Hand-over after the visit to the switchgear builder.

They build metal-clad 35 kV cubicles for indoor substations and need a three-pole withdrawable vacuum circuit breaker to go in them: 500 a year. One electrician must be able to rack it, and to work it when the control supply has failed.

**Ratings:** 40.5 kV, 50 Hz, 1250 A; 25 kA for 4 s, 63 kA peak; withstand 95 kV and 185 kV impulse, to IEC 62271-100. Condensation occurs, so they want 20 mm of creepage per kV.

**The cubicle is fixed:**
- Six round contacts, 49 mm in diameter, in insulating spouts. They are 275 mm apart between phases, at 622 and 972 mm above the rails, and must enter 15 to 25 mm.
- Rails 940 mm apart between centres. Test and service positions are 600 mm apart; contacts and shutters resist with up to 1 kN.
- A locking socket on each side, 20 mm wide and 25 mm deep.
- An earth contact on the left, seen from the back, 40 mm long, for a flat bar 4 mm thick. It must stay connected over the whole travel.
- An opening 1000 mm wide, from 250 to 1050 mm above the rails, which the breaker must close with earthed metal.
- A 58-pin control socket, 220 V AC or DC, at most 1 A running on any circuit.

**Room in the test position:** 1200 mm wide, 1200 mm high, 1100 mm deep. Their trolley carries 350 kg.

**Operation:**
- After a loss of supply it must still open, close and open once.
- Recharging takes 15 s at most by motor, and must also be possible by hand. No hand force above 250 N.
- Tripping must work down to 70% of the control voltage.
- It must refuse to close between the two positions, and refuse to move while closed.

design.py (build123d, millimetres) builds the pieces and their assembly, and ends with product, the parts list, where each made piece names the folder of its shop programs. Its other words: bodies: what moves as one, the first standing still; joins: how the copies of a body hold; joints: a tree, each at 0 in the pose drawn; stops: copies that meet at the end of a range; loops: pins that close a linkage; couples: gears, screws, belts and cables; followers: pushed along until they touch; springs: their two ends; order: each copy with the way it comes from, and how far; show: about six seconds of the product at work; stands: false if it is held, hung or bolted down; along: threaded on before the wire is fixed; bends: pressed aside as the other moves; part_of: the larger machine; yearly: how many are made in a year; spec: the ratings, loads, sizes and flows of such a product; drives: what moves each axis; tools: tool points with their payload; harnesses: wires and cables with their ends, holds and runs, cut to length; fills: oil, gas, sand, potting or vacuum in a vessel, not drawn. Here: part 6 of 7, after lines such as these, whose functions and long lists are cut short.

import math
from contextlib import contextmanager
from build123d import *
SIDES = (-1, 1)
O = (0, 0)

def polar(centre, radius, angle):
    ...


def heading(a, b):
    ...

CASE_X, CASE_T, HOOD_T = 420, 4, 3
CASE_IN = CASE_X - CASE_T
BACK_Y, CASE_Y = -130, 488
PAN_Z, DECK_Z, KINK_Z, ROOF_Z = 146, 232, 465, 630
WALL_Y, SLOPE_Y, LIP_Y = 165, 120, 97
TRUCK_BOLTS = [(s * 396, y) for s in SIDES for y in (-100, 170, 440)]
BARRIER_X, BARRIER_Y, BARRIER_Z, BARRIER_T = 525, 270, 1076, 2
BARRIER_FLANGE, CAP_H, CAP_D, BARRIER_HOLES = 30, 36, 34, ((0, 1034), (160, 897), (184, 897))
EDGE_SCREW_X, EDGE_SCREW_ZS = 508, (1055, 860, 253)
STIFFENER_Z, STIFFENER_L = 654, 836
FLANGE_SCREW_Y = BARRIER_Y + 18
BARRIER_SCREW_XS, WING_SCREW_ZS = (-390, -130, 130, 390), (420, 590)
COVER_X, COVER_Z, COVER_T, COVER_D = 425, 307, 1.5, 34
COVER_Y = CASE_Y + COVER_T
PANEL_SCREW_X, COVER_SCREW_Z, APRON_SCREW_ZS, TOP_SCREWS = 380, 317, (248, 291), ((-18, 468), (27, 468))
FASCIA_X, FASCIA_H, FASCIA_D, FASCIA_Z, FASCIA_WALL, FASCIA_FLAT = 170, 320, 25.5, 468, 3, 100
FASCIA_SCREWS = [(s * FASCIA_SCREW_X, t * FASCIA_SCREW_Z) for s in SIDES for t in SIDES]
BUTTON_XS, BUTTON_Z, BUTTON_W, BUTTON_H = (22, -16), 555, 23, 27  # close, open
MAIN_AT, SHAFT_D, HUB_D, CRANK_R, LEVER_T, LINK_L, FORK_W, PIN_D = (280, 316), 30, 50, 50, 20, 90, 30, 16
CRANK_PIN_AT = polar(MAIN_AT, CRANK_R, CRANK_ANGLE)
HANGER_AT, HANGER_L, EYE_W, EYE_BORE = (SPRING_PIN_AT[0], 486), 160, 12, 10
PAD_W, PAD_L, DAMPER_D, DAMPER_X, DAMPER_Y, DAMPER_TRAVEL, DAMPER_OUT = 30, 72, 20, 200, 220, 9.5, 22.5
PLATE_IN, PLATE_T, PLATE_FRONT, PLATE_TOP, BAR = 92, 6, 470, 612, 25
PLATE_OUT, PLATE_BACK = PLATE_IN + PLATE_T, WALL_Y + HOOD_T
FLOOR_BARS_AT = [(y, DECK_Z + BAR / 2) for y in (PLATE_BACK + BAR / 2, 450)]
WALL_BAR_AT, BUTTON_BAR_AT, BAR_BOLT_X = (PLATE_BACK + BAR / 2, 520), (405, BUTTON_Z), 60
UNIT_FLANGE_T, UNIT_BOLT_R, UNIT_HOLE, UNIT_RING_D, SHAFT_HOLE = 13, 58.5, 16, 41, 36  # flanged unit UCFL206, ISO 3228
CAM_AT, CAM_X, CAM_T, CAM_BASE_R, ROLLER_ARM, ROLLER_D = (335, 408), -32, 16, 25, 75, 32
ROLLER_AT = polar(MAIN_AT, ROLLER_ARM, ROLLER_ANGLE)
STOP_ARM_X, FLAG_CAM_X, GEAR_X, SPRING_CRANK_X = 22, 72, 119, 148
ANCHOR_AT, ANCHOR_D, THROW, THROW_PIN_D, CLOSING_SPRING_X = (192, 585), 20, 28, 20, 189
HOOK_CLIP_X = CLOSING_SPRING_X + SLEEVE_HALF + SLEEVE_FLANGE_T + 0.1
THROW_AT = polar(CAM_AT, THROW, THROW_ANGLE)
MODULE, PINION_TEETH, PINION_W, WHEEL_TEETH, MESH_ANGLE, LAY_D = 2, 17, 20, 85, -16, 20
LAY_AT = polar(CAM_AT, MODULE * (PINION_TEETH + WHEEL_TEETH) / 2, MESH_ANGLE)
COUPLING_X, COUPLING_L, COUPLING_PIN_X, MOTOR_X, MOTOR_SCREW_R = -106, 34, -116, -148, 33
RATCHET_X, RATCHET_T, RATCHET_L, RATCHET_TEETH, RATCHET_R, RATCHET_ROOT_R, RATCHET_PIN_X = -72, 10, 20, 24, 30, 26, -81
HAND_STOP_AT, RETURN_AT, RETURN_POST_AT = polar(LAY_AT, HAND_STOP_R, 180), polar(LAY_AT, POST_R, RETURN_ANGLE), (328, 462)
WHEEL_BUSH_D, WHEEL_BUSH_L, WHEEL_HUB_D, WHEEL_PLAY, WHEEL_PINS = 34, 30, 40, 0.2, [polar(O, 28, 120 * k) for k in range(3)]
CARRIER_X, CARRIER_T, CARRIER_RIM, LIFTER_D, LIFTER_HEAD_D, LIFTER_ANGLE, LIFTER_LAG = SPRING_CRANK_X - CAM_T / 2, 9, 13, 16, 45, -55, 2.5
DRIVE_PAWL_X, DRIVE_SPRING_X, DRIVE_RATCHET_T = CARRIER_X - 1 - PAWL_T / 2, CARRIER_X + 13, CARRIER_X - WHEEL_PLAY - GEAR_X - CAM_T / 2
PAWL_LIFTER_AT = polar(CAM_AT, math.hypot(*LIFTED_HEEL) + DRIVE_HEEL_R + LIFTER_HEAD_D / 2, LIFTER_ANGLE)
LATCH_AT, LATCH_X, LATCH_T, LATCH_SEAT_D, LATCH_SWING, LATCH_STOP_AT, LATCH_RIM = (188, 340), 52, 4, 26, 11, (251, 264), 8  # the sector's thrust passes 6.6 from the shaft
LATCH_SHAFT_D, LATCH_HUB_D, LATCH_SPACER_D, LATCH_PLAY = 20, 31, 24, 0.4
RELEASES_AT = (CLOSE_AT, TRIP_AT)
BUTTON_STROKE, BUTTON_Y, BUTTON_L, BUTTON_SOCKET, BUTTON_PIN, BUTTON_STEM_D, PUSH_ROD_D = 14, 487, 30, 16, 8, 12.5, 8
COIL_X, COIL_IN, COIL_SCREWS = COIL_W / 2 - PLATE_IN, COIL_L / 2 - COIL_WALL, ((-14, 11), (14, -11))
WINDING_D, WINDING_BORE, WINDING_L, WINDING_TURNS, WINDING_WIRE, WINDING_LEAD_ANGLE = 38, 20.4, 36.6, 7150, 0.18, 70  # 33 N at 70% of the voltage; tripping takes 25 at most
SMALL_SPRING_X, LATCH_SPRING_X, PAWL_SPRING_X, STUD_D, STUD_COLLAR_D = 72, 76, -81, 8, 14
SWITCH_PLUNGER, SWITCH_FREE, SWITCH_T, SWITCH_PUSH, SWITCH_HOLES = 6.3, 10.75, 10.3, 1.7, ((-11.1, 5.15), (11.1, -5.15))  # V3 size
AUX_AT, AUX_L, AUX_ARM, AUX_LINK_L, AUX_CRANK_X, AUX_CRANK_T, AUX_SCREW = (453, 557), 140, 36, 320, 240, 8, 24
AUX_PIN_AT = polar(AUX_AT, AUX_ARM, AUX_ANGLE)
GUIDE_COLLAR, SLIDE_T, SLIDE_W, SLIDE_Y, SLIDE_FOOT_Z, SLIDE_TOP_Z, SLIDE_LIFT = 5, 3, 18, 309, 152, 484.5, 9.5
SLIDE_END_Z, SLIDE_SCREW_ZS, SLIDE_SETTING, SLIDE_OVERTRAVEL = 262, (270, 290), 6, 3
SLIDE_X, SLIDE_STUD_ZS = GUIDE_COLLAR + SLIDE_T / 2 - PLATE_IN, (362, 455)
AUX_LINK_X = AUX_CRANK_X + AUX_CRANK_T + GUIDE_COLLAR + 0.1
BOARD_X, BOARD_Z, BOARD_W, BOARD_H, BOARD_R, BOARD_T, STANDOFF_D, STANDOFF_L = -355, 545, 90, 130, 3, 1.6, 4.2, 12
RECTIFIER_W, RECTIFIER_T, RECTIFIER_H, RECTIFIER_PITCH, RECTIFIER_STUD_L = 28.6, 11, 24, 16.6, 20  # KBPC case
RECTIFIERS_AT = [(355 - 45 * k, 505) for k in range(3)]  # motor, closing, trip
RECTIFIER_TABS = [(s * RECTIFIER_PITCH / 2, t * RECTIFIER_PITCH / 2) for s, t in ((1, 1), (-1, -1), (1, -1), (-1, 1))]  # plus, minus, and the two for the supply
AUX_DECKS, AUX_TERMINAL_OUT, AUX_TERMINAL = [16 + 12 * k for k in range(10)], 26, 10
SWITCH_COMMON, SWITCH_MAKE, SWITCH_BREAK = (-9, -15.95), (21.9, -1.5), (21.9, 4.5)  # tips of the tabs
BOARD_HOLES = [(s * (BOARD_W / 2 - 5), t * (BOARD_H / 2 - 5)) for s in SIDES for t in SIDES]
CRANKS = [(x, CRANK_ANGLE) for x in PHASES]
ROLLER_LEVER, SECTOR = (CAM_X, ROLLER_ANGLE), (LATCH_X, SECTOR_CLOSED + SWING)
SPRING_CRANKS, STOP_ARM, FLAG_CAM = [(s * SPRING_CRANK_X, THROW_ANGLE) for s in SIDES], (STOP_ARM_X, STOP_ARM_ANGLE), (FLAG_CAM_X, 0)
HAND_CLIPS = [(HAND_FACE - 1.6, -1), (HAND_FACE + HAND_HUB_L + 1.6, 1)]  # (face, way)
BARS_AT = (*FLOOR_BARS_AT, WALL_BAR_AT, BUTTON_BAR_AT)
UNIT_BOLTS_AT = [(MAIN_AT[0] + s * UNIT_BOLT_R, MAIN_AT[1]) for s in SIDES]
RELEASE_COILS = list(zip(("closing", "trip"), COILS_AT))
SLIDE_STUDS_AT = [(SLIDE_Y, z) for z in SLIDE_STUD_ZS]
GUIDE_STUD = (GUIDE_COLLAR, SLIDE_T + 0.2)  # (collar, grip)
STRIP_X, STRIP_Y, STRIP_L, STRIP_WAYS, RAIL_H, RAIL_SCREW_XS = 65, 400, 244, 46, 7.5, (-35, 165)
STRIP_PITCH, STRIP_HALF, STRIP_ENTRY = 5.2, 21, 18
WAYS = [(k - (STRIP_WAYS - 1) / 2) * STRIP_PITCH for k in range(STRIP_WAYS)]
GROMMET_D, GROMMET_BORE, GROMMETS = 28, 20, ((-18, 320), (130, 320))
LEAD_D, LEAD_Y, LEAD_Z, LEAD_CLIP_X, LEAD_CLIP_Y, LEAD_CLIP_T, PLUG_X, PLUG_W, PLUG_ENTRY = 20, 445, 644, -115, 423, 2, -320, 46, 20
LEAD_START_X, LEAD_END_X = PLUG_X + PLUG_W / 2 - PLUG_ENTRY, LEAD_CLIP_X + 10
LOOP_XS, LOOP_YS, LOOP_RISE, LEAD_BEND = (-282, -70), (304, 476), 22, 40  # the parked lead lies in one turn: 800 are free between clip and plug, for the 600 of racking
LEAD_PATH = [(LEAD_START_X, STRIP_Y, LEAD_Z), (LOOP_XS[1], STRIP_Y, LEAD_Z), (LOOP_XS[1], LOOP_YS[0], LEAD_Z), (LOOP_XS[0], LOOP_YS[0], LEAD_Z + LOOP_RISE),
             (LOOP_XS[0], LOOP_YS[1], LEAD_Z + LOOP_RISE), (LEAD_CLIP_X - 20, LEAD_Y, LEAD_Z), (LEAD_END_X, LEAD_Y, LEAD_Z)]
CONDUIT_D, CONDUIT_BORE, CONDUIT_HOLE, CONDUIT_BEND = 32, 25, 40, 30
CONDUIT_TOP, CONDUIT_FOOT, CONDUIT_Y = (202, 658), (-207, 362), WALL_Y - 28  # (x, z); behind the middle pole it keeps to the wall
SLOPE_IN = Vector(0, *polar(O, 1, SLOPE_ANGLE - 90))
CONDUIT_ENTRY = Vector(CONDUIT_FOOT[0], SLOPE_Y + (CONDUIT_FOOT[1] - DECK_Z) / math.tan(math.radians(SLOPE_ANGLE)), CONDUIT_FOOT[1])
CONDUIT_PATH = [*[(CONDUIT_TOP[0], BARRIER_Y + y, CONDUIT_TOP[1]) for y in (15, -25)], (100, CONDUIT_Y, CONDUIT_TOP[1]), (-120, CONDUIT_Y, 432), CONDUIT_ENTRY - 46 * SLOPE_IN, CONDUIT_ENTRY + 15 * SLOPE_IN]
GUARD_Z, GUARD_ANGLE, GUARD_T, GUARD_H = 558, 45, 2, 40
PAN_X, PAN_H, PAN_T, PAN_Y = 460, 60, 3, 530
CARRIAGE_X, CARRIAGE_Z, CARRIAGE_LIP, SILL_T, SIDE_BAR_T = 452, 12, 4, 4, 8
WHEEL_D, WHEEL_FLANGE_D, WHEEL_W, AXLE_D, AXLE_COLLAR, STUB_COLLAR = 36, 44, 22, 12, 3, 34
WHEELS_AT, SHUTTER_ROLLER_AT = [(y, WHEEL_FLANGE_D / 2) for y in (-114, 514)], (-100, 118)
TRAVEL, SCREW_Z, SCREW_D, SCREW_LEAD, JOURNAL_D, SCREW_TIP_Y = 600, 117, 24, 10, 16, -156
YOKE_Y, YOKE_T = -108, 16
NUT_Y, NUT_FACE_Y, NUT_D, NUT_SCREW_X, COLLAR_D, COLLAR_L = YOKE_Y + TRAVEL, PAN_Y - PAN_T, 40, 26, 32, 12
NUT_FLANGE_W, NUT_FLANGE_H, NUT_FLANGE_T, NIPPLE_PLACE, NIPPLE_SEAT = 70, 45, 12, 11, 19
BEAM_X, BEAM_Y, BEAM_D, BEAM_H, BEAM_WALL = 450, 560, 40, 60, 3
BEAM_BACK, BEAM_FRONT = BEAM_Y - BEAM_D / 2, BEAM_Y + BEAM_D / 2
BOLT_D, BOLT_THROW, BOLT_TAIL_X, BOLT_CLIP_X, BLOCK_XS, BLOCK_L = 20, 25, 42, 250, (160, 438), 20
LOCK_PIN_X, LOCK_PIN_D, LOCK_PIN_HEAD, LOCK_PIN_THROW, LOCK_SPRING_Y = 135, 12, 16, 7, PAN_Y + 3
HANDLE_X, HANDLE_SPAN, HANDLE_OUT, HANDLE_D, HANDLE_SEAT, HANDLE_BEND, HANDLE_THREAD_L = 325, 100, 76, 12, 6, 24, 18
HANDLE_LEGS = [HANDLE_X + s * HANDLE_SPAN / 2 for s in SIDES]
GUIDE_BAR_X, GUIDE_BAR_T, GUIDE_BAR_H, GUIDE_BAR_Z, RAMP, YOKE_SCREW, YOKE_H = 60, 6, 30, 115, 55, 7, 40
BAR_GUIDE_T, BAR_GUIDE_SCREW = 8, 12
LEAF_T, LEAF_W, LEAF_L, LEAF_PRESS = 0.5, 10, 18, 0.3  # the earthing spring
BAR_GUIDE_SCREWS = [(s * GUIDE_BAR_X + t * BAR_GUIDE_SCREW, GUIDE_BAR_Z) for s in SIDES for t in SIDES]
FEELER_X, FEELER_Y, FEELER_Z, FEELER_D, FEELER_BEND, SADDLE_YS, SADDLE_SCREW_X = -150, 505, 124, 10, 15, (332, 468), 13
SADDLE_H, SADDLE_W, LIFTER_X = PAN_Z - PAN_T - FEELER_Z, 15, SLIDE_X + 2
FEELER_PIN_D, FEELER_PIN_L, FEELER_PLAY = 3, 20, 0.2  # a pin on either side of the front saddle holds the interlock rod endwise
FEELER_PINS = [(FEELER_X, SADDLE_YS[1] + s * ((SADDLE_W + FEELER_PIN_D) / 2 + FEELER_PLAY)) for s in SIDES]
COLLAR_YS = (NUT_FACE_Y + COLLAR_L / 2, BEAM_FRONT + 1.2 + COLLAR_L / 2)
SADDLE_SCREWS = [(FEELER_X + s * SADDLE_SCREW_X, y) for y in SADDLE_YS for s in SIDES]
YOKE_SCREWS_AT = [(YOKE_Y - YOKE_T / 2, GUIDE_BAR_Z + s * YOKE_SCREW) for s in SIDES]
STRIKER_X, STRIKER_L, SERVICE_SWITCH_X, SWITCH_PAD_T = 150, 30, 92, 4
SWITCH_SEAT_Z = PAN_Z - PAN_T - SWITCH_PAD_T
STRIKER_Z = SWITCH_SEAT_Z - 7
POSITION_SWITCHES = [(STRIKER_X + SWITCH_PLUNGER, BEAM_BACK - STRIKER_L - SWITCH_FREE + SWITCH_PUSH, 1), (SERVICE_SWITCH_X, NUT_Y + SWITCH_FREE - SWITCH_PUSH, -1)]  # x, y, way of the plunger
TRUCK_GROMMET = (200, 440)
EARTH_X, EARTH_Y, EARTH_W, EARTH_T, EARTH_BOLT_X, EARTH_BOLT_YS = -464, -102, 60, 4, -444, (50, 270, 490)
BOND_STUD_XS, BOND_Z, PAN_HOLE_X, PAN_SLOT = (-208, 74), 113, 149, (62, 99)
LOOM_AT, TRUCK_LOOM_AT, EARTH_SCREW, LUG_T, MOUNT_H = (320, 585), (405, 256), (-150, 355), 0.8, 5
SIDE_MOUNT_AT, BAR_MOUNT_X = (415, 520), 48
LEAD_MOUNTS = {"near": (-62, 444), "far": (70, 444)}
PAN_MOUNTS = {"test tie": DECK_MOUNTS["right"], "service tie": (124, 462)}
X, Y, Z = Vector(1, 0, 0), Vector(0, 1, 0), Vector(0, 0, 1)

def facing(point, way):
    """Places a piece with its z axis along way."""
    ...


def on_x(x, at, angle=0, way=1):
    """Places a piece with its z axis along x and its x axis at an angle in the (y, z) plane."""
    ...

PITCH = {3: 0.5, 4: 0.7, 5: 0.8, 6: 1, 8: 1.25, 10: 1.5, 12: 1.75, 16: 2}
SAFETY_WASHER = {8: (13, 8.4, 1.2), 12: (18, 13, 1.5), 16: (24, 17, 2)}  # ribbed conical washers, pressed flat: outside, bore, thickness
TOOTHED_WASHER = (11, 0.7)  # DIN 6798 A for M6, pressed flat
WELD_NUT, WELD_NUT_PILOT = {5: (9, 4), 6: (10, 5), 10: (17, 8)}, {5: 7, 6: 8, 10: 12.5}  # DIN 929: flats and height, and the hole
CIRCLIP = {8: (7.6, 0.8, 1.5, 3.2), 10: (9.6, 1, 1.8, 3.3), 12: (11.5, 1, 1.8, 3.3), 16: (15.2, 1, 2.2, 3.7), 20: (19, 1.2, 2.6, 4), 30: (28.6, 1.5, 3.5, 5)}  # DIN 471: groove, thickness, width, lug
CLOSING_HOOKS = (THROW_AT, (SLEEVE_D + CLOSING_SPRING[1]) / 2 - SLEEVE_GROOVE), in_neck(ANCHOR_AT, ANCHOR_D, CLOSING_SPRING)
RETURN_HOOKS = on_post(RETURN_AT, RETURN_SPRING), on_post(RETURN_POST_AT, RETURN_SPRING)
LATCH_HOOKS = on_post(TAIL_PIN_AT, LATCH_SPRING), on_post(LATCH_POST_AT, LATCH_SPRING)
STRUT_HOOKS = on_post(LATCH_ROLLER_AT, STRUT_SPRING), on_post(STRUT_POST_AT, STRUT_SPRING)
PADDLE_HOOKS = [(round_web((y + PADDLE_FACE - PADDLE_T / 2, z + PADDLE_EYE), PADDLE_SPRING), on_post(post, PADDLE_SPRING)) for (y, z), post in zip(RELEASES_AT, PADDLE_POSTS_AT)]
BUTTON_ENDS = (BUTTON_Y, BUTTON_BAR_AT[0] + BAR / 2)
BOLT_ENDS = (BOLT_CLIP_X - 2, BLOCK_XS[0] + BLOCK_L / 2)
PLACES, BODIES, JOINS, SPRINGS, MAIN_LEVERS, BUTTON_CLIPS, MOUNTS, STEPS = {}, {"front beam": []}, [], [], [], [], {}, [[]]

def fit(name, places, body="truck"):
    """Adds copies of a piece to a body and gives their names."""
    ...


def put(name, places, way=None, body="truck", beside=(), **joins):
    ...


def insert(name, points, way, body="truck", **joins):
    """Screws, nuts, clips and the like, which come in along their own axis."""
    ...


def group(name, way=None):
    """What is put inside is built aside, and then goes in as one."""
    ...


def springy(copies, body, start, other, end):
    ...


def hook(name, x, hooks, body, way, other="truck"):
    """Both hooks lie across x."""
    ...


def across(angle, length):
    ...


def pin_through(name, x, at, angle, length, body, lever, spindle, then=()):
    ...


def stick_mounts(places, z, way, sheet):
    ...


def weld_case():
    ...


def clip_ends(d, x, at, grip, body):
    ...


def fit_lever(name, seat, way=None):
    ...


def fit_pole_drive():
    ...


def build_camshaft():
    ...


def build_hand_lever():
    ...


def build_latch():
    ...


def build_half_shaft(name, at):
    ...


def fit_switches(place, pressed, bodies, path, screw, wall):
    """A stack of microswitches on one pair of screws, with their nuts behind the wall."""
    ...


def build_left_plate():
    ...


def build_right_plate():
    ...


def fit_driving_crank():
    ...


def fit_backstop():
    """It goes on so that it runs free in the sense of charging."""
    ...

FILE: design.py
def build_charging_drive():
    lay, cam, free = "pinion shaft", "camshaft", "charging wheel"
    with group(free, 55 * X):
        place = on_x(GEAR_X + CAM_T / 2, CAM_AT, MESH_ANGLE)
        wheels = put("Charging wheel", on_x(GEAR_X, CAM_AT, MESH_ANGLE), body=free) + put("Drive ratchet", place, 10 * X, free)
        insert("Charging wheel bush", [(CARRIER_X - 1.5 - WHEEL_BUSH_L, *CAM_AT)], 35 * X, free, press=wheels)
        insert("Spring pin 8x28", [(place * Pos(*p, DRIVE_RATCHET_T - 0.4)).position for p in WHEEL_PINS], 30 * X, free, press=wheels)
    insert("Pawl lifter", [(PLATE_OUT, *PAWL_LIFTER_AT)], 45 * X)
    insert("Socket screw M8x16", [(PLATE_IN, *PAWL_LIFTER_AT)], -20 * X)
    pinion = put("Pinion shaft", on_x(0, LAY_AT, MESH_ANGLE), 260 * X, lay)
    pin_through("Spring pin 5x32", RATCHET_PIN_X, LAY_AT, -90, 32, lay, ["Ratchet wheel-1"], pinion)
    for face, way in HAND_CLIPS:
        put("Circlip 20", facing((face, *LAY_AT), way * X), "opened", lay)
    pin_through("Spring pin 5x32", COUPLING_PIN_X, LAY_AT, -90, 32, lay, ["Motor coupling-1"], pinion, then=[30 * Y])
    put("Anchor rod", on_x(0, ANCHOR_AT), 300 * X)
    for s in SIDES:
        insert("Circlip 20", [(s * PLATE_OUT, *ANCHOR_AT)], s * 100 * X)
    fit_backstop()
    for s, (x, angle) in zip(SIDES, SPRING_CRANKS):
        crank = put("Spring crank", on_x(x, CAM_AT, angle, s), -20 * X, cam) if s < 0 else fit_driving_crank()
        pin_through("Spring pin 8x50", x, CAM_AT, angle, HUB_D, cam, crank, ["Camshaft-1"])
        hook("Closing spring", s * CLOSING_SPRING_X, CLOSING_HOOKS, cam, s * 45 * X)
        insert("Spring sleeve", [(s * CLOSING_SPRING_X, *THROW_AT)], s * 20 * X, cam)
        insert("Shim ring", [(s * (HOOK_CLIP_X - 2), *ANCHOR_AT)], s * 10 * X)
        for at, body in ((THROW_AT, cam), (ANCHOR_AT, "truck")):
            insert("Circlip 20", [(s * HOOK_CLIP_X, *at)], s * 10 * X, body)

def build_module():
    """Built up from the left plate. A mandrel holds the main shaft's levers until the shaft is threaded through."""
    build_left_plate()
    put("Mounting bar", [on_x(0, at, 90) for at in FLOOR_BARS_AT] + [on_x(0, WALL_BAR_AT)], 10 * X)
    put("Ratchet wheel", on_x(RATCHET_X, LAY_AT), 45 * X, "pinion shaft")
    with group("hand lever", 35 * X):
        build_hand_lever()
    hook("Return spring", -SMALL_SPRING_X, RETURN_HOOKS, "hand lever", across(heading(RETURN_AT, RETURN_POST_AT) - 90, 25))
    for name, at in zip(("Closing", "Trip"), RELEASES_AT):
        with group(name.lower() + " half-shaft", 45 * X):
            build_half_shaft(name, at)
    with group("button bar", 80 * Z):
        stick_mounts({"bar": (BAR_MOUNT_X, BUTTON_BAR_AT[0] - BAR / 2)}, BUTTON_Z, [-10 * Y], put("Button bar", on_x(0, BUTTON_BAR_AT)))
        for name, x in zip(("Closing", "Trip"), BUTTON_XS):
            body = name.lower() + " button"
            rod = put(name + " push rod", facing((x, BUTTON_BAR_AT[0] - BAR / 2, BUTTON_Z), Y), -115 * Y, body)
            BUTTON_CLIPS.extend(put("Circlip 8", facing((x, BUTTON_BAR_AT[0] - BAR / 2, BUTTON_Z), -Y), "opened", body))
            seats = [(x, y, BUTTON_Z) for y in BUTTON_ENDS]
            springy(put("Button spring", facing(seats[0], -Y), 90 * Y), body, seats[0], "truck", seats[1])
            button = insert(name + " button", [seats[0]], 80 * Y, body)
            pin_through("Spring pin 3x20", x, (BUTTON_Y + BUTTON_PIN, BUTTON_Z), 0, 20, body, button, rod)
    for name, hooks in zip(("closing", "trip"), PADDLE_HOOKS):
        hook("Paddle spring", -SMALL_SPRING_X, hooks, name + " half-shaft", 15 * Z)
    insert("Flange bolt M10x25", [(-PLATE_OUT, *at) for at in BARS_AT], -30 * X)
    with group("camshaft", 70 * X):
        build_camshaft()
    put("Latch shaft", on_x(0, LATCH_AT), 20 * X)
    put("Latch spacer", on_x(-PLATE_IN, LATCH_AT), 200 * X)
    with group("latch", 80 * X):
        build_latch()
    with group("right module plate", 110 * X):
        build_right_plate()
    insert("Flange bolt M10x25", [(PLATE_OUT, *at) for at in BARS_AT], 30 * X)
    for name, seat in (("Pole crank", CRANKS[1]), ("Latch sector", SECTOR)):
        fit_lever(name, seat, -140 * Z)
    with group("roller lever", -160 * Z):
        fit_lever("Roller lever", ROLLER_LEVER)
        with group("cam roller", 40 * Z):
            roller = put("Cam roller", on_x(CAM_X - CAM_T / 2, ROLLER_AT), body="cam roller")
            insert("Needle bearing", [(CAM_X - CAM_T / 2, *ROLLER_AT)], 20 * X, "cam roller", press=roller)
        put("Fork pin", on_x(CAM_X, ROLLER_AT), 40 * X, "main shaft")
        clip_ends(PIN_D, CAM_X, ROLLER_AT, FORK_W, "main shaft")
    put("Latch stop", on_x(0, LATCH_STOP_AT), 205 * X)
    clip_ends(PIN_D, 0, LATCH_STOP_AT, 2 * PLATE_OUT, "truck")
    clip_ends(LATCH_SHAFT_D, 0, LATCH_AT, 2 * PLATE_OUT, "truck")
    hook("Latch spring", LATCH_SPRING_X, LATCH_HOOKS, "latch", [6 * Z, -15 * Y])
    hook("Strut spring", LATCH_SPRING_X, STRUT_HOOKS, "latch strut", -15 * Y)
    build_charging_drive()


def fit_module():
    insert("Rectifier", [(-CASE_IN, *at) for at in RECTIFIERS_AT], [70 * X, 200 * Y])
    insert("Nut M5", [(RECTIFIER_T - CASE_IN, *at) for at in RECTIFIERS_AT], [60 * X, 200 * Y])
    insert("Control board", [(BOARD_X, WALL_Y + STANDOFF_L, BOARD_Z)], [20 * Y, 50 * X, 300 * Y])
    insert("Pan screw M3x6", [(BOARD_X + u, WALL_Y + STANDOFF_L + BOARD_T, BOARD_Z + v) for u, v in BOARD_HOLES], [20 * Y, 50 * X, 300 * Y])
    for s in SIDES:
        place = on_x(s * CASE_IN, MAIN_AT, 0, -s)
        put("Flange unit housing", place, [-s * 70 * X, 300 * Y], beside=fit("Flange unit insert", place, "main shaft"))
        insert("Flange bolt M12x30", [(s * (CASE_IN - UNIT_FLANGE_T), *at) for at in UNIT_BOLTS_AT], [-s * 70 * X, 300 * Y])
        insert("Nut M12", [(s * CASE_X, *at) for at in UNIT_BOLTS_AT], s * 20 * X)
    with group("mechanism", 330 * Y):
        build_module()
    insert("Flange bolt M10x25", [(s * BAR_BOLT_X, at[0], DECK_Z - CASE_T) for s in SIDES for at in FLOOR_BARS_AT], -30 * Z)
    put("Conduit guard", facing((0, WALL_Y, GUARD_Z), -Y) * Rot(0, 0, GUARD_ANGLE), -20 * Y)
    insert("Flange bolt M10x25", [(s * BAR_BOLT_X, WALL_Y - GUARD_T, WALL_BAR_AT[1]) for s in SIDES], -45 * Y)
    put("Interlock slide", Pos(), [6.5 * X, -350 * Z], "interlock slide")
    insert("Circlip 8", [(sum(GUIDE_STUD) - PLATE_IN, *at) for at in SLIDE_STUDS_AT], 5 * X)
    put("Slide foot", Pos(), -160 * Z, "interlock slide")
    insert("Socket screw M4x8", [(SLIDE_X + 1.5 * SLIDE_T, SLIDE_Y, z) for z in SLIDE_SCREW_ZS], [15 * X, 200 * Y], "interlock slide")


def fit_lock_pin(x, body):
    seat, wall = (x, LOCK_SPRING_Y, SCREW_Z), (x, BEAM_BACK, SCREW_Z)
    insert("Lock pin", [(x, 0, SCREW_Z)], 55 * Y, body)
    springy(put("Lock pin spring", facing(seat, Y), -15 * Y, "front beam"), body, seat, "front beam", wall)
    insert("Small shim ring", [seat], -10 * Y, body)
    insert("Circlip 8", [(x, LOCK_SPRING_Y - 1, SCREW_Z)], -5 * Y, body)


def fit_collar(y, way):
    collar = insert("Screw collar", [(0, y, SCREW_Z)], way, "racking screw")
    insert("Spring pin 5x32", [(0, y, SCREW_Z + COLLAR_D / 2)], 35 * Z, "racking screw", press=["Racking screw-1"] + collar)


def build_beam():
    body = "front beam"
    beam = put("Front beam", Pos(), body=body)
    boss = put("Screw boss", facing((0, BEAM_BACK, SCREW_Z), Y), 45 * Y, body, weld=beam)
    for s, name in zip(SIDES, ("Guide bar", "Locking bar")):
        put(name, Pos(s * GUIDE_BAR_X, 0, 0), -10 * Y, body, weld=beam)
    insert("Striker stud", [(STRIKER_X, BEAM_BACK, STRIKER_Z)], -10 * Y, body, weld=beam)
    for s, side in zip(SIDES, ("left", "right")):
        bolt, at = side + " bolt", (BEAM_Y, SCREW_Z)
        insert("Bush 16x12", [(0, BEAM_Y + s * BEAM_D / 2, SCREW_Z)], s * 15 * Y, body, press=boss)
        with group(bolt, s * 430 * X):
            put("Lock bolt", on_x(0, at, 0, s), body=bolt)
            put("Circlip 20", on_x(s * BOLT_CLIP_X, at, 0, s), -s * 240 * X, bolt)
            put("Shim ring", on_x(s * BOLT_ENDS[0], at, 0, s), -s * 240 * X, bolt)
            start, end = ((s * x, *at) for x in BOLT_ENDS)
            springy(insert("Bolt spring", [start], -s * 240 * X, body), bolt, start, body, end)
            for t, x in zip(SIDES, BLOCK_XS):
                put("Bolt guide", on_x(s * x, at), s * t * 150 * X, body)
        insert("Pan screw M6x12", [(s * x, BEAM_Y, SCREW_Z + BEAM_H / 2) for x in BLOCK_XS], 15 * Z, body)
        insert("Bow handle", [(s * HANDLE_X, BEAM_Y + HANDLE_SEAT, SCREW_Z)], 20 * Y, bolt)
        insert("Socket screw M6x25", [(s * x, BEAM_Y - HANDLE_SEAT, SCREW_Z) for x in HANDLE_LEGS], -45 * Y, bolt)
        fit_lock_pin(s * LOCK_PIN_X, side + " lock pin")


WHEELS = [(s, *seat) for s in SIDES for seat in [("Wheel axle", CARRIAGE_X, SIDE_BAR_T, AXLE_COLLAR, at) for at in WHEELS_AT] + [("Roller axle", PAN_X, PAN_T, STUB_COLLAR, SHUTTER_ROLLER_AT)]]


def build_truck():
    pan = put("Truck pan", Pos())
    insert("Weld nut M6", [(x, BACK_Y + PAN_T, BOND_Z) for x in BOND_STUD_XS], [10 * Y, -50 * Z], weld=pan)
    insert("Weld nut M6", [(*p, PAN_Z) for p in SADDLE_SCREWS], 10 * Z, weld=pan)
    sills = put("Carriage sill", [Pos(0, BACK_Y - CARRIAGE_LIP, 0), Pos(0, PAN_Y + CARRIAGE_LIP, 0) * Rot(0, 0, 180)], -10 * Z, weld=pan)
    put("Carriage bar", [Pos(s * (CARRIAGE_X - SIDE_BAR_T / 2), 0, 0) for s in SIDES], -90 * Z, weld=sills)
    insert("Tail block", [(0, BACK_Y, SCREW_Z)], -10 * Y, weld=pan)
    for k, (s, name, x, wall, collar, at) in enumerate(WHEELS, 1):
        body = f"wheel {k}"
        insert(name, [(s * x, *at)], s * 25 * X)
        insert("Nut M12", [(s * (x - wall), *at)], [-s * 20 * X, math.copysign(20, -at[0]) * Y, -140 * Z])
        with group(body, s * 30 * X):
            wheel = put("Wheel" if at in WHEELS_AT else "Shutter roller", on_x(s * (x + collar + 0.1), at, 0, s), body=body)
            insert("Wheel bush", [(s * (x + collar + 1.1), *at)], s * 25 * X, body, press=wheel)
        insert("Circlip 12", [(s * (x + collar + WHEEL_W + 0.2), *at)], s * 5 * X)
    put("Racking nut", facing((0, NUT_Y, SCREW_Z), Y), [-60 * Y, -140 * Z])
    insert("Grease nipple", [(0, NUT_Y + NIPPLE_PLACE, SCREW_Z - NIPPLE_SEAT)], -110 * Z)
    insert("Socket screw M8x12", [(s * NUT_SCREW_X, PAN_Y, SCREW_Z) for s in SIDES], 15 * Y)
    insert("Bar guide", [(s * GUIDE_BAR_X, PAN_Y - PAN_T, GUIDE_BAR_Z) for s in SIDES], [-0.5 * Y, -5 * Z, -40 * Y, -140 * Z])
    from_below = [-20 * Z, -40 * Y, -130 * Z]
    for (x, y, s), pressed, name in zip(POSITION_SWITCHES, (SWITCH_PUSH, 0), ("test switch", "service switch")):
        place = Plane((x, y, SWITCH_SEAT_Z), x_dir=-s * X, z_dir=-Z).location
        put("Switch pad", place, from_below)
        fit_switches(place, pressed, [name], from_below, 20, SWITCH_PAD_T + PAN_T)
    put("Earthing spring", Pos(), [-40 * Y, -140 * Z])
    insert("Socket screw M5x20", [(x, NUT_FACE_Y - BAR_GUIDE_T - (LEAF_T if (x, z) == BAR_GUIDE_SCREWS[-1] else 0), z) for x, z in BAR_GUIDE_SCREWS], [-40 * Y, -140 * Z])
    insert("Nut M5", [(x, PAN_Y, z) for x, z in BAR_GUIDE_SCREWS], 10 * Y)
    with group("yoke", [20 * Y, -150 * Z]):
        yoke = put("Yoke", Pos(), body="front beam")
        insert("Yoke bush", [(0, YOKE_Y - 0.5, SCREW_Z)], -20 * Y, "front beam", press=yoke)
    with group("racking screw", 720 * Y):
        put("Racking screw", facing((0, 0, SCREW_Z), Y), body="racking screw")
        fit_collar(COLLAR_YS[0], 100 * Y)
    STEPS[-1][-1].update(lead=-SCREW_LEAD, at=[0, NUT_Y, SCREW_Z])
    with group("front beam", 710 * Y):
        build_beam()
    fit_collar(COLLAR_YS[1], 40 * Y)
    for s in SIDES:
        insert("Socket screw M6x16", [(s * (GUIDE_BAR_X + GUIDE_BAR_T / 2), *at) for at in YOKE_SCREWS_AT], [s * 20 * X, 20 * Y, -140 * Z], "front beam")
    with group("interlock rod", [-14 * X, -170 * Z]):
        rod = put("Interlock rod", Pos(), body="interlock rod")
        insert("Spring pin 3x20", [(*p, FEELER_Z + FEELER_PIN_L / 2) for p in FEELER_PINS], 25 * Z, "interlock rod", press=rod)
        for s in SIDES:
            insert("Saddle half", [(FEELER_X, y, FEELER_Z) for y in SADDLE_YS], s * 10 * Z)
    insert("Socket screw M6x50", [(x, y, FEELER_Z - SADDLE_H) for x, y in SADDLE_SCREWS], -50 * Z)
    insert("Pan screw M6x12", [(x, BACK_Y, BOND_Z) for x in BOND_STUD_XS], -15 * Y)
    stick_mounts(PAN_MOUNTS, PAN_Z - PAN_T, [-150 * Z], pan)
    put("Earthing rail", Pos(), 10 * Z)
    insert("Flange bolt M8x20", [(EARTH_BOLT_X, y, PAN_Z + EARTH_T) for y in EARTH_BOLT_YS], 25 * Z)
    insert("Nut M8", [(EARTH_BOLT_X, y, PAN_Z - PAN_T) for y in EARTH_BOLT_YS], [-15 * Z, 30 * X, -140 * Z])


def fit_covers():
    put("Grommet", [Pos(*p, ROOF_Z - HOOD_T) for p in GROMMETS], 10 * Z)
    put("Deck grommet", Pos(*TRUCK_GROMMET, DECK_Z - CASE_T), 10 * Z)
    put("Barrier", Pos(), 20 * Z)
    insert("Earthing screw M6x12", [(x, FLANGE_SCREW_Y, ROOF_Z + BARRIER_T) for x in BARRIER_SCREW_XS], 15 * Z)
    put("Barrier cap", Pos(), -10 * Y)
    for s, name in zip(SIDES, ("Left wing", "Right wing")):
        put(name, Pos(), s * 110 * X)
        insert("Earthing screw M6x12", [(s * (CASE_X + BARRIER_T), FLANGE_SCREW_Y, z) for z in WING_SCREW_ZS], s * 15 * X)
        put("Barrier stiffener", Pos(s * EDGE_SCREW_X, BARRIER_Y + BARRIER_T, STIFFENER_Z) * Rot(0, 90 - 90 * s, 0), 10 * Y)
        insert("Earthing screw M6x16", [(s * EDGE_SCREW_X, BARRIER_Y - (BARRIER_T if z > BARRIER_Z - CAP_H else 0), z) for z in EDGE_SCREW_ZS], -20 * Y)
        insert("Nut M6", [(s * EDGE_SCREW_X, BARRIER_Y + 2 * BARRIER_T, z) for z in EDGE_SCREW_ZS], 15 * Y)
    insert("Wall grommet", [CONDUIT_ENTRY], 10 * SLOPE_IN)
    insert("Barrier grommet", [(CONDUIT_TOP[0], BARRIER_Y, CONDUIT_TOP[1])], 10 * Y)
    put("Rear conduit", Pos(), "threaded", press=["Wall grommet-1", "Barrier grommet-1"])
    rail = insert("DIN rail", [(STRIP_X, STRIP_Y, ROOF_Z)], 10 * Z)
    insert("Pan screw M5x10", [(x, STRIP_Y, ROOF_Z + 1) for x in RAIL_SCREW_XS], 20 * Z)
    insert("Terminal strip", [(STRIP_X, STRIP_Y, ROOF_Z)], 10 * Z, snap=rail)
    stick_mounts(LEAD_MOUNTS, ROOF_Z, [10 * Z], ["Hood-1"])
    with group("control lead", 40 * Z):
        plug = put("Control plug", Pos(PLUG_X, STRIP_Y, ROOF_Z))
        lead = put("Lead conduit", Pos(), 25 * X, press=plug)
        put("Lead clip", Pos(LEAD_CLIP_X, LEAD_Y, ROOF_Z), 45 * X, clamp=lead)
    insert("Pan screw M6x12", [(LEAD_CLIP_X, LEAD_CLIP_Y, ROOF_Z + LEAD_CLIP_T)], 15 * Z)
    insert("Pan screw M6x10", [(*EARTH_SCREW, ROOF_Z + LUG_T)], 15 * Z)
    put("Apron", Pos(), 40 * Y)
    with group("front cover", 60 * Y):
        put("Front cover", Pos())
        put("Fascia", Pos(0, COVER_Y, FASCIA_Z), 10 * Y)
        insert("Tapping screw", [(x, CASE_Y, FASCIA_Z + z) for x, z in FASCIA_SCREWS], -15 * Y)
    insert("Earthing screw M6x12", [(s * PANEL_SCREW_X, COVER_Y, z) for s in SIDES for z in (COVER_SCREW_Z, *APRON_SCREW_ZS)], 15 * Y)
    insert("Earthing screw M6x12", [(*p, ROOF_Z + COVER_T) for p in TOP_SCREWS], 15 * Z)


def fit_aux_link():
    put("Aux link", on_x(AUX_LINK_X + SLIDE_T / 2, CRANK_PIN_AT, heading(CRANK_PIN_AT, AUX_PIN_AT)), [6.5 * X, 200 * Y], "auxiliary link")
    insert("Circlip 8", [(AUX_LINK_X + SLIDE_T + 0.1, *AUX_PIN_AT)], 5 * X, "auxiliary switch")


def fit_truck():
    with group("truck", -30 * Z):
        build_truck()
        put("Grommet", Pos(*TRUCK_GROMMET, PAN_Z - PAN_T), 10 * Z)
    insert("Flange bolt M10x20", [(*p, PAN_Z - PAN_T) for p in TRUCK_BOLTS], [-30 * Z, 10 * Y, -140 * Z])


weld_case()
fit_module()
fit_pole_drive()
fit_truck()
fit_covers()


# ---- Wiring. Motor, closing and trip are three circuits of 220 V AC or DC that share no wire: each is fused in the cubicle, and comes by its own pair
# of the plug's pins and the control lead to the terminal strip. Each has its own bridge rectifier on the side plate; the motor's lies behind its switch, and so freewheels it.
# By the mechanism harness, J2 feeds the motor (0.5 A) through the motor switch and its fuse, the closing coil (0.5 A) through the anti-pump relay, the charged switch
# and a break contact of the auxiliary switch, and the trip coil (0.5 A) through a make contact.
# By the truck harness, the closing command passes the test or the service switch first; jumpers join ways 42-43 and 44-45.
def wire_end(copy, by, out, *pins):
    middle = sum(map(Vector, pins), Vector()) / len(pins)
    return {"on": copy, "by": by, "at": list(middle), "out": list(out), "pins": {str(k): list(p) for k, p in enumerate(pins, 1)}}


def strip_end(side, ways):
    return wire_end("Terminal strip-1", "ferrule", side * Y, *[(STRIP_X + WAYS[k], STRIP_Y + side * STRIP_HALF, ROOF_Z + STRIP_ENTRY) for k in ways])


def aux_end(decks):
    return wire_end("Aux switch body-1", "ferrule", -Y, *[(PLATE_OUT + x, AUX_AT[0] - AUX_TERMINAL_OUT, AUX_AT[1] + s * AUX_TERMINAL) for x in decks for s in SIDES])


def tab_end(k, tab, by, out):
    return wire_end(f"Switch body-{k}", by, out, (PLACES["Switch body"][k - 1] * Pos(*tab, SWITCH_T / 2)).position)


def tie(name, along, bundle):
    copy, seat, way = MOUNTS[name]
    return {name: {"tie": copy, "at": list(seat + way * (MOUNT_H + bundle / 2)), "along": list(along)}}


def breakout(name, at, along):
    return {name: {"at": list(at), "along": list(along)}}


def run(*via, cover="ties", **words):
    return {"via": [list(stop) if isinstance(stop, (tuple, Vector)) else stop for stop in via], **({"cover": cover} if cover else {}), **words}


def wires(start, end, nets, first=1, last=1):
    """One wire for each net, between pins counted on from first and last."""
    return [[net, f"{start}.{first + k}", f"{end}.{last + k}", "1 mm2 " + ("grey" if net.startswith("AUX") else "black"), 1] for k, net in enumerate(nets)]


SUPPLY_WAYS, SIGNAL_WAYS, TRUCK_WAYS = range(4, 10), range(29, 41), range(42, 46)
SUPPLY_NETS, RECTIFIED_NETS = ["L", "N"], ["CLOSE_P", "CLOSE_M", "TRIP_P", "TRIP_M"]
COMMAND_NETS = ["CLOSE_IN", "CLOSE_N", "TRIP_IN", "TRIP_N"]
SIGNAL_NETS = [f"AUX{k}{pole}" for k in range(1, 7) for pole in "AB"]


def mechanism_harness():
    aside, up = polar(O, WINDING_D / 2, WINDING_LEAD_ANGLE)
    coils = {name + " coil": wire_end(f"Coil winding-{k}", "solder", Z, *[(COIL_X + aside, y + 2 * s, z + up) for s in SIDES])
             for k, (name, (y, z)) in enumerate(RELEASE_COILS, 1)}
    return {
        "name": "Mechanism", "after": "Terminal strip-1",
        "ends": {**{ref: {"board": "Control board-1", "ref": ref, "out": list(Y)} for ref in ("J1", "J2", "J3")}, **coils,
                 "supply": strip_end(-1, SUPPLY_WAYS), "signals": strip_end(-1, SIGNAL_WAYS), "motor": wire_end("Motor case-1", "lead", Z, *[(MOTOR_X - 183 + 1.5 * s, LAY_AT[0], LAY_AT[1] + 36) for s in SIDES]),
                 **{name + " bridge": wire_end(f"Rectifier-{k}", "spade 6.3", X, *[(PLACES["Rectifier"][k - 1] * Pos(*tab, RECTIFIER_H)).position for tab in RECTIFIER_TABS])
                    for k, name in enumerate(("motor", "closing", "trip"), 1)},
                 "motor common": tab_end(1, SWITCH_COMMON, "solder", -Y), "motor make": tab_end(1, SWITCH_MAKE, "solder", Z),
                 "charged common": tab_end(2, SWITCH_COMMON, "solder", -X), "charged break": tab_end(2, SWITCH_BREAK, "solder", -X),
                 **{f"aux {k + 1}": aux_end(AUX_DECKS[3 * k:3 * k + 3]) for k in range(3)}},
        "holds": {**breakout("board", (BOARD_X, 270, 585), Y), **tie("corner", X, 14), **tie("trunk", X, 14), **tie("motor tie", Y, 6), **tie("side", Z, 6), **tie("bar", Z, 7),
                  **breakout("coils", (-60, *LOOM_AT), X), **breakout("switch", (22, *LOOM_AT), X), **breakout("aux", (150, 350, 570), Y)},
        "runs": [run("J1", 130, "board", cover="sleeve"), run("J2", 80, "board", cover="sleeve"), run("J3", 75, "board", cover="sleeve"),
                 run("board", 140, "motor bridge"), run("board", 115, "closing bridge"), run("board", 105, "trip bridge"),
                 run("board", 92, "motor tie", 145, "side", 150, "motor", cover="sleeve"),
                 run("board", 95, "corner", 104, "trunk", 130, (-PLATE_OUT, *LOOM_AT), "coils", cover="spiral"),
                 run("coils", 152, *[(*GROMMETS[0], z) for z in (LOOM_AT[1], ROOF_Z + STRIP_ENTRY)], "supply", cover="sleeve", dressed=True),
                 run("coils", 120, (-35, 345, 585), (-58, 376, 572), "closing coil"), run("coils", 95, (-38, 302, 583), (-60, 286, 562), "trip coil"),
                 run("coils", 84, "switch", 143, (PLATE_IN, *LOOM_AT), "aux", cover="sleeve"), run("switch", 100, (48, 360, 590), "bar", cover="sleeve"),
                 run("bar", 80, (70, 364, 528), "motor common"), run("bar", 80, (52, 388, 534), (70, 412, 534), "motor make"), run("bar", 45, "charged common"), run("bar", 80, "charged break"),
                 run("aux", 85, "aux 1"), run("aux", 80, "aux 2"), run("aux", 95, "aux 3"),
                 run("aux", 146, *[(*GROMMETS[1], z) for z in (LOOM_AT[1] + 10, ROOF_Z + STRIP_ENTRY)], "signals", dressed=True)],
        "wires": [*wires("supply", "J1", SUPPLY_NETS), *wires("J2", "motor bridge", ["MOTOR", "N"], 1, 3), *wires("motor bridge", "motor", ["PLUS", "MINUS"]),
                  *wires("supply", "closing bridge", COMMAND_NETS[:2], 3, 3), *wires("closing bridge", "J1", RECTIFIED_NETS[:2], 1, 3),
                  *wires("supply", "trip bridge", COMMAND_NETS[2:], 5, 3), *wires("trip bridge", "J1", RECTIFIED_NETS[2:], 1, 5),
                  *wires("J2", "closing coil", ["CLOSE", "CLOSE_M"], 3), *wires("J2", "trip coil", ["TRIP", "TRIP_M"], 5),
                  *wires("J3", "motor common", ["L"]), *wires("J3", "motor make", ["CHARGE"], 2), *wires("J3", "charged common", ["READY"], 3),
                  *wires("charged break", "aux 1", ["CHARGED"]), *wires("J3", "aux 1", ["CLOSE", "CLOSE_P", "PUMP", "TRIP_P", "TRIP"], 4, 2),
                  *wires("signals", "aux 2", SIGNAL_NETS[:6]), *wires("signals", "aux 3", SIGNAL_NETS[6:], 7)],
    }


def truck_harness():
    conduit = FilletPolyline(*CONDUIT_PATH, radius=CONDUIT_BEND)
    return {
        "name": "Truck", "after": "Terminal strip-1",
        "ends": {"strip": strip_end(-1, TRUCK_WAYS), "test common": tab_end(3, SWITCH_COMMON, "solder", -Y), "test make": tab_end(3, SWITCH_MAKE, "solder", -Y),
                 "service common": tab_end(4, (SWITCH_COMMON[0], SWITCH_COMMON[1] + 2), "solder", X), "service make": tab_end(4, SWITCH_MAKE, "solder", X)},
        "holds": {**breakout("top", conduit @ 0, conduit % 0), **breakout("foot", conduit @ 1, conduit % 1),
                  **tie("slope", SLOPE_IN.cross(X), 8), **tie("rear", Y, 8), **tie("front", Y, 8), **tie("right", X, 8), **tie("test tie", X, 8), **tie("service tie", Y, 6)},
        "runs": [run("strip", 100, "top"), run("top", round(conduit.length), *[conduit @ (k / 30) for k in range(1, 30)], "foot", cover=None, dressed=True, **{"in": "Rear conduit-1"}),
                 run("foot", 110, "slope", 145, "rear", 90, "front", 372, *[(s * PLATE_OUT, *TRUCK_LOOM_AT) for s in SIDES], "right", 148, (*TRUCK_GROMMET, DECK_Z), (*TRUCK_GROMMET, PAN_Z), "test tie", cover="sleeve"),
                 run("test tie", 54, "test common"), run("test tie", 82, "test make"), run("test tie", 87, "service tie"), run("service tie", 57, "service make"), run("service tie", 95, "service common")],
        "wires": [*wires("strip", "test make", ["CLOSE_IN"]), *wires("strip", "service make", ["CLOSE_IN"], 2),
                  *wires("strip", "test common", ["COMMAND"], 3), *wires("strip", "service common", ["COMMAND"], 4)],
    }


def lead_harness():
    conduit = FilletPolyline(*LEAD_PATH, radius=LEAD_BEND)
    return {
        "name": "Control lead", "after": "@control lead",
        "ends": {"plug": {"on": "Control plug-1", "drawn": "Control plug-1", "by": "heavy-duty 58", "at": [LEAD_START_X, STRIP_Y, LEAD_Z], "out": list(X)},
                 "supply": strip_end(1, SUPPLY_WAYS), "signals": strip_end(1, SIGNAL_WAYS), "truck": strip_end(1, TRUCK_WAYS[::2]),
                 "earth": {"on": "Hood-1", "by": "ring M6", "at": [*EARTH_SCREW, ROOF_Z], "out": list(X), "row": list(Z)}},
        "holds": {**breakout("mouth", (LEAD_END_X + 8, LEAD_Y, LEAD_Z), X), **tie("near", X, 14), **tie("far", X, 12)},
        "runs": [run("plug", round(conduit.length) + 8, *[conduit @ (k / 40) for k in range(2, 40)], "mouth", cover=None, dressed=True, **{"in": "Lead conduit-1"}), run("mouth", 150, (-82, 400, 668), "earth", cover=None),
                 run("mouth", 35, "near", 132, "far", cover="sleeve"), run("near", 55, "supply", cover="sleeve"), run("far", 70, "signals"), run("far", 120, "truck")],
        "wires": [*wires("plug", "supply", SUPPLY_NETS), *wires("plug", "truck", ["COMMAND"], 3, 2), *wires("truck", "supply", ["CLOSE_IN"], 1, 3),
                  *wires("plug", "supply", COMMAND_NETS[1:], 4, 4), *wires("plug", "signals", SIGNAL_NETS, 7), ["PE", "plug.58", "earth.1", "2.5 mm2 green-yellow"]],
    }


# ---- Pieces
def made(material, finish, *names):
    return {name: {"folder": name.lower().replace(" ", "_").replace("-", "_"), "material": material, "finish": finish} for name in names}


def bought(name, material="steel", finish="zinc steel", **more):
    return {"bought": name, "material": material, "finish": finish, **more}


def thread(male, d, start, end, pitch=None):
    """Between two points, or two heights on the piece's z axis."""
    start, end = (list(p) if isinstance(p, tuple) else [0, 0, p] for p in (start, end))
    return {"male": male, "d": d, "pitch": pitch or PITCH[d], "from": start, "to": end}


WHITE, RESIN, YELLOW_ZINC, TRUCK_ZINC = "#dfe0e1 paint", "#8e2118 plastic", "#b49a5e zinc steel", "#b9bb9f zinc steel"
MOTOR = "DC gear motor 220 V 70 W, 20 rpm, 20 N m, shaft 17"
DAMPER = "industrial shock absorber M20 x 1.5, stroke 12.5, 41 N m"
FLANGE_UNIT = "self-aligning flanged ball bearing unit UCFL206, bore 30, with set screws"
BACKSTOP = "one-way clutch bearing CSK30P, 30 x 62 x 16, with keyway, 138 N m"
SWITCH = "snap-action microswitch V3 with blow-out magnet, plunger, 3 A 250 V DC, tabs 4.8"
COUNTER = "mechanical stroke counter, 5 digits, with push rod"
AUX_SWITCH = "rotary auxiliary switch, 10 make and 10 break contacts, 220 V DC 10 A, through shaft 10"
PIECES = {
    **made("cast epoxy", RESIN, "Pole body", "Insulating rod"),
    **made("cast epoxy", "#d8593a plastic", "Arm sleeve"),
    **made("brass C360", "brass", "Foot insert", "Coil liner", "Push pin"),
    **made("copper winding", "copper", "Coil winding"),
    **made("PBT-GF30 V0", "black plastic", "Coil bobbin"),
    **made("copper ETP", "silver", "Upper terminal", "Lower terminal", "Contact arm", "Tulip finger", "Earthing rail"),
    **made("copper OFHC", "silver", "Fixed stem", "Moving stem"),
    **made("copper OFHC", "copper", "Vapour shield"),
    **made("laminated busbar copper", "silver", "Foil link"),
    **made("copper-chromium contact", "copper", "Contact", "Moving contact"),
    **made("ceramic Al2O3", "white ceramic", "Ceramic"),
    **made("nickel alloy Kovar", "bright steel", "End cap"),
    **made("stainless steel 304L", "stainless steel", "Stem shield", "Bellows"),
    **made("stainless steel 304", "stainless steel", "Cage ring", "Cage post", "Bow handle", "Foil clamp"),
    **made("silicone LSR", "grey rubber", "Cushion", "Sleeve seal"),
    **made("PA6-GF30", "black plastic", "Stem guide"),
    **made("mild steel S235", WHITE, "Left side plate", "Right side plate", "Deck", "Cheek", "Hood", "Hanger plate", "Sloped wall", "Damper holder"),
    **made("steel DC01", WHITE, "Barrier", "Barrier cap", "Left wing", "Right wing", "Barrier stiffener", "Front cover", "Apron"),
    **made("PC-ABS V0", "#dcdde1 plastic", "Fascia"),
    **made("steel DC01", YELLOW_ZINC, "Conduit guard"),
    **made("mild steel S235", TRUCK_ZINC, "Truck pan", "Carriage sill", "Carriage bar", "Front beam", "Screw boss", "Guide bar", "Locking bar", "Yoke", "Bolt guide", "Interlock rod"),
    **made("mild steel S235", YELLOW_ZINC, "Left module plate", "Right module plate", "Mounting bar", "Button bar", "Closing paddle", "Trip paddle", "Interlock slide", "Slide foot", "Closing block", "Aux crank", "Aux link"),
    **made("structural steel S355", YELLOW_ZINC, "Rocker plate", "Rocker hub", "Racking pawl"),
    **made("steel C45", "zinc steel", "Rod stud", "Spring cup", "Spring gland", "Drive screw", "Racking screw", "Lock bolt", "Motor coupling", "Pawl lifter"),
    **made("steel C45", TRUCK_ZINC, "Wheel", "Shutter roller", "Wheel axle", "Roller axle"),
    **made("steel C45", "blackened steel", "Drive link", "Pole crank", "Pad lever", "Roller lever", "Charging wheel", "Latch strut"),
    **made("alloy steel 42CrMo4", "blackened steel", "Main shaft", "Camshaft", "Pinion shaft", "Spring crank", "Rod end", "Fulcrum pin", "Hook pin", "Rocker pin", "Long fork pin", "Latch shaft", "Latch stop", "Anchor rod",
           "Driving crank", "Drive pawl stud", "Long fulcrum pin", "Long hook pin"),
    **made("case-hardening steel 16MnCr5", "blackened steel", "Closing cam", "Cam roller", "Fork pin", "Stop arm", "Latch sector", "Latch plate", "Latch roller", "Ratchet wheel", "Pawl", "Closing half-shaft", "Trip half-shaft",
           "Strut pin", "Roller pin", "Drive ratchet", "Drive pawl"),
    **made("free-cutting steel 11SMnPb30", "zinc steel", "Guide stud", "Feed pawl stud", "Holding pawl stud", "Flag stud", "Closing push rod", "Trip push rod", "Screw collar", "Lock pin",
           "Lever hub", "Lever stop", "Coil core"),
    **made("free-cutting steel 11SMnPb30", "nickel-plated steel", "Coil plunger"),
    **made("phosphor bronze", "bronze", "Latch hub", "Racking nut", "Spring sleeve"),
    "Earthing spring": {"folder": "earthing_spring", "material": "phosphor bronze", "finish": "bronze", "flexible": True},
    **made("aluminium 6061-T6", "aluminium", "Hand lever", "Motor ring"),
    **made("mild steel S235", "zinc steel", "Bearing housing", "Coil body", "Latch spacer"),
    **made("mild steel S235", "#c2b398 zinc steel", "Tail block"),
    **made("acetal (POM)", "white plastic", "Flag cam", "Saddle half", "Bar guide", "Switch pad"),
    **made("mild steel S235", YELLOW_ZINC, "Torque arm"),
    **made("PA12", "#d2b414 plastic", "Charge flag"),
    **made("PA12", "#a3182a plastic", "Status drum"),
    **made("FR4", "green plastic", "Control board"),
    **made("spring steel", "blackened steel", "Closing spring", "Opening spring", "Return spring", "Latch spring", "Strut spring", "Paddle spring", "Pawl spring", "Flag spring", "Block spring", "Button spring", "Plunger spring", "Bolt spring", "Lock pin spring"),
    "Closing button": {"folder": "button", "material": "PA12", "finish": "#1f7a45 plastic"},
    "Trip button": {"folder": "button", "material": "PA12", "finish": "#c91f2e plastic"},
    **{name: {"bought": standard + name[len(kind):]} for name in PLACES for kind, standard in
       (("Socket screw", "ISO4762"), ("Pan screw", "ISO7045"), ("Hexagon bolt", "ISO4017"), ("Nut", "ISO4032"), ("Thin nut", "ISO4035")) if name.startswith(kind)},

    **{f"Flange bolt M{d}x{length}": bought(f"hex flange bolt M{d} x {length}, class 8.8, zinc plated, DIN 6921", threads=[thread(True, d, -3, -length)]) for d, length in ((8, 20), (10, 20), (10, 25), (12, 30))},
    **{f"Circlip {d}": bought(f"shaft circlip DIN 471 {d} x {sizes[1]}", "spring steel", "blackened steel", flexible=True) for d, sizes in CIRCLIP.items()},
    **{f"Spring pin {d}x{length}": bought(f"slotted spring pin ISO 8752 {d} x {length}", "spring steel", "blackened steel") for d, length in ((3, 20), (5, 32), (8, 28), (8, 50))},
    **{f"Grooved pin {d}x{length}": bought(f"full-length grooved pin DIN 1473 {d} x {length}") for d, length in ((6, 36), (8, 50))},
    **{f"Spring post {length}": bought(f"grooved pin with neck DIN 1469 6 x {length}") for length in (16, 20, 25, 30, 45)},
    **{f"Bush {d}x{int(length)}": bought(f"flanged composite bush {d} x {outside} x {length}", finish="bronze") for d, outside, length in ((20, 23, 16.5), (20, 23, 11.5), (16, 18, 12), (12, 14, 7))},
    **{name: bought(f"rubber grommet for a {hole} mm hole, {sheet} mm panel", "rubber", "black rubber", flexible=True) for name, hole, sheet in
       (("Grommet", GROMMET_D, HOOD_T), ("Deck grommet", GROMMET_D, CASE_T), ("Plate grommet", GROMMET_D, PLATE_T), ("Wall grommet", CONDUIT_HOLE, HOOD_T), ("Barrier grommet", CONDUIT_HOLE, BARRIER_T))},
    "Tapping screw": {"bought": "TAPPING 4.2x13"},
    **{f"Earthing screw M6x{length}": bought(f"pan head screw M6 x {length} with captive toothed washer, DIN 6900-4", threads=[thread(True, 6, 0, TOOTHED_WASHER[1] - length)]) for length in (12, 16)},
    "Standoff": {"bought": "STANDOFF M3x12"},
    "Bearing inner ring": {"bought": "BEARING 6006"},
    "Bearing outer ring": {"bought": "BEARING 6006"},
    "Needle bearing": bought("drawn cup needle bearing HK1616, 16 x 22 x 16", finish="bright steel", grams=16),
    "Latch needle bearing": bought("drawn cup needle bearing HK1015, 10 x 14 x 15", finish="bright steel", grams=6),
    "Charging wheel bush": bought("wrapped composite bush 30 x 34 x 30", finish="bronze"),
    "Flange unit housing": bought(FLANGE_UNIT, "cast iron", "dark grey paint", grams=760),
    "Flange unit insert": bought(FLANGE_UNIT, finish="bright steel", grams=170),
    "Motor clutch": bought("one-way clutch bearing CSK17, 17 x 40 x 12, 30 N m", finish="bright steel", grams=70),
    "Backstop inner ring": bought(BACKSTOP, finish="bright steel", grams=70),
    "Backstop outer ring": bought(BACKSTOP, finish="bright steel", grams=130),
    "Wheel bush": bought("sintered bronze bush 12 x 16 x 20", "sintered bronze", "bronze"),
    **{f"Safety washer {d}": bought(f"ribbed conical spring washer VS {d}, {bore} x {outside} x {t}", "spring steel") for d, (outside, bore, t) in SAFETY_WASHER.items()},
    "Conical washer": bought("conical spring washer DIN 6796, 13 x 29 x 3", "spring steel"),
    "Weld nut": bought("hexagon weld nut DIN 929 M10, plain", finish=WHITE, threads=[thread(False, 10, -1, 8)]),
    **{f"Weld nut M{d}": bought(f"hexagon weld nut DIN 929 M{d}, plain", finish=WHITE, threads=[thread(False, d, -0.1 * d, WELD_NUT[d][1])]) for d in (5, 6)},
    "Sealing cap": bought("sealing cap DIN 443, 22, brass", "brass", "brass"),
    "Yoke bush": bought("wrapped composite bush 16 x 18 x 15", finish="bronze"),
    "Small shim ring": bought("shim ring 8 x 14 x 1, steel, DIN 988"),
    "Shim ring": bought("shim ring 20 x 28 x 2, steel, DIN 988"),
    "Grease nipple": bought("grease nipple DIN 71412 A M6", threads=[thread(True, 6, 0, -5.5)]),
    "Key": bought("parallel key DIN 6885 A 8 x 7 x 32", finish="bright steel"),
    "Flat key": bought("parallel key DIN 6885-3 B 8 x 5 x 16", finish="bright steel"),
    "Striker stud": bought("weld stud 6 x 30, ISO 13918 UT"),
    "Rectifier stud": bought("threaded weld stud M5 x 20, ISO 13918 PT", threads=[thread(True, 5, 1, RECTIFIER_STUD_L)]),
    "Rectifier": bought("bridge rectifier KBPC2510, 25 A 1000 V, tabs 6.3", "aluminium", "aluminium", grams=24),
    "Eye bolt": bought("eye bolt DIN 444 M10 x 160", threads=[thread(True, 10, HANGER_L - 60, HANGER_L)]),
    "Getter": bought("zirconium getter ring 50 x 40 x 1", finish="bright steel"),
    "Disc stack": bought("stack of 20 disc springs DIN 2093 B 50 x 25.4 x 2", "spring steel", "blackened steel", grams=458),
    "Garter spring": bought("garter spring clip 80 x 4, wire 0.8, non-magnetic", "stainless spring steel", "stainless steel", grams=12),
    "Damper body": bought(DAMPER, finish="blackened steel", grams=133, threads=[thread(True, DAMPER_D, -3, -71, 1.5)]),
    "Damper rod": bought(DAMPER, finish="chrome", grams=16.4),
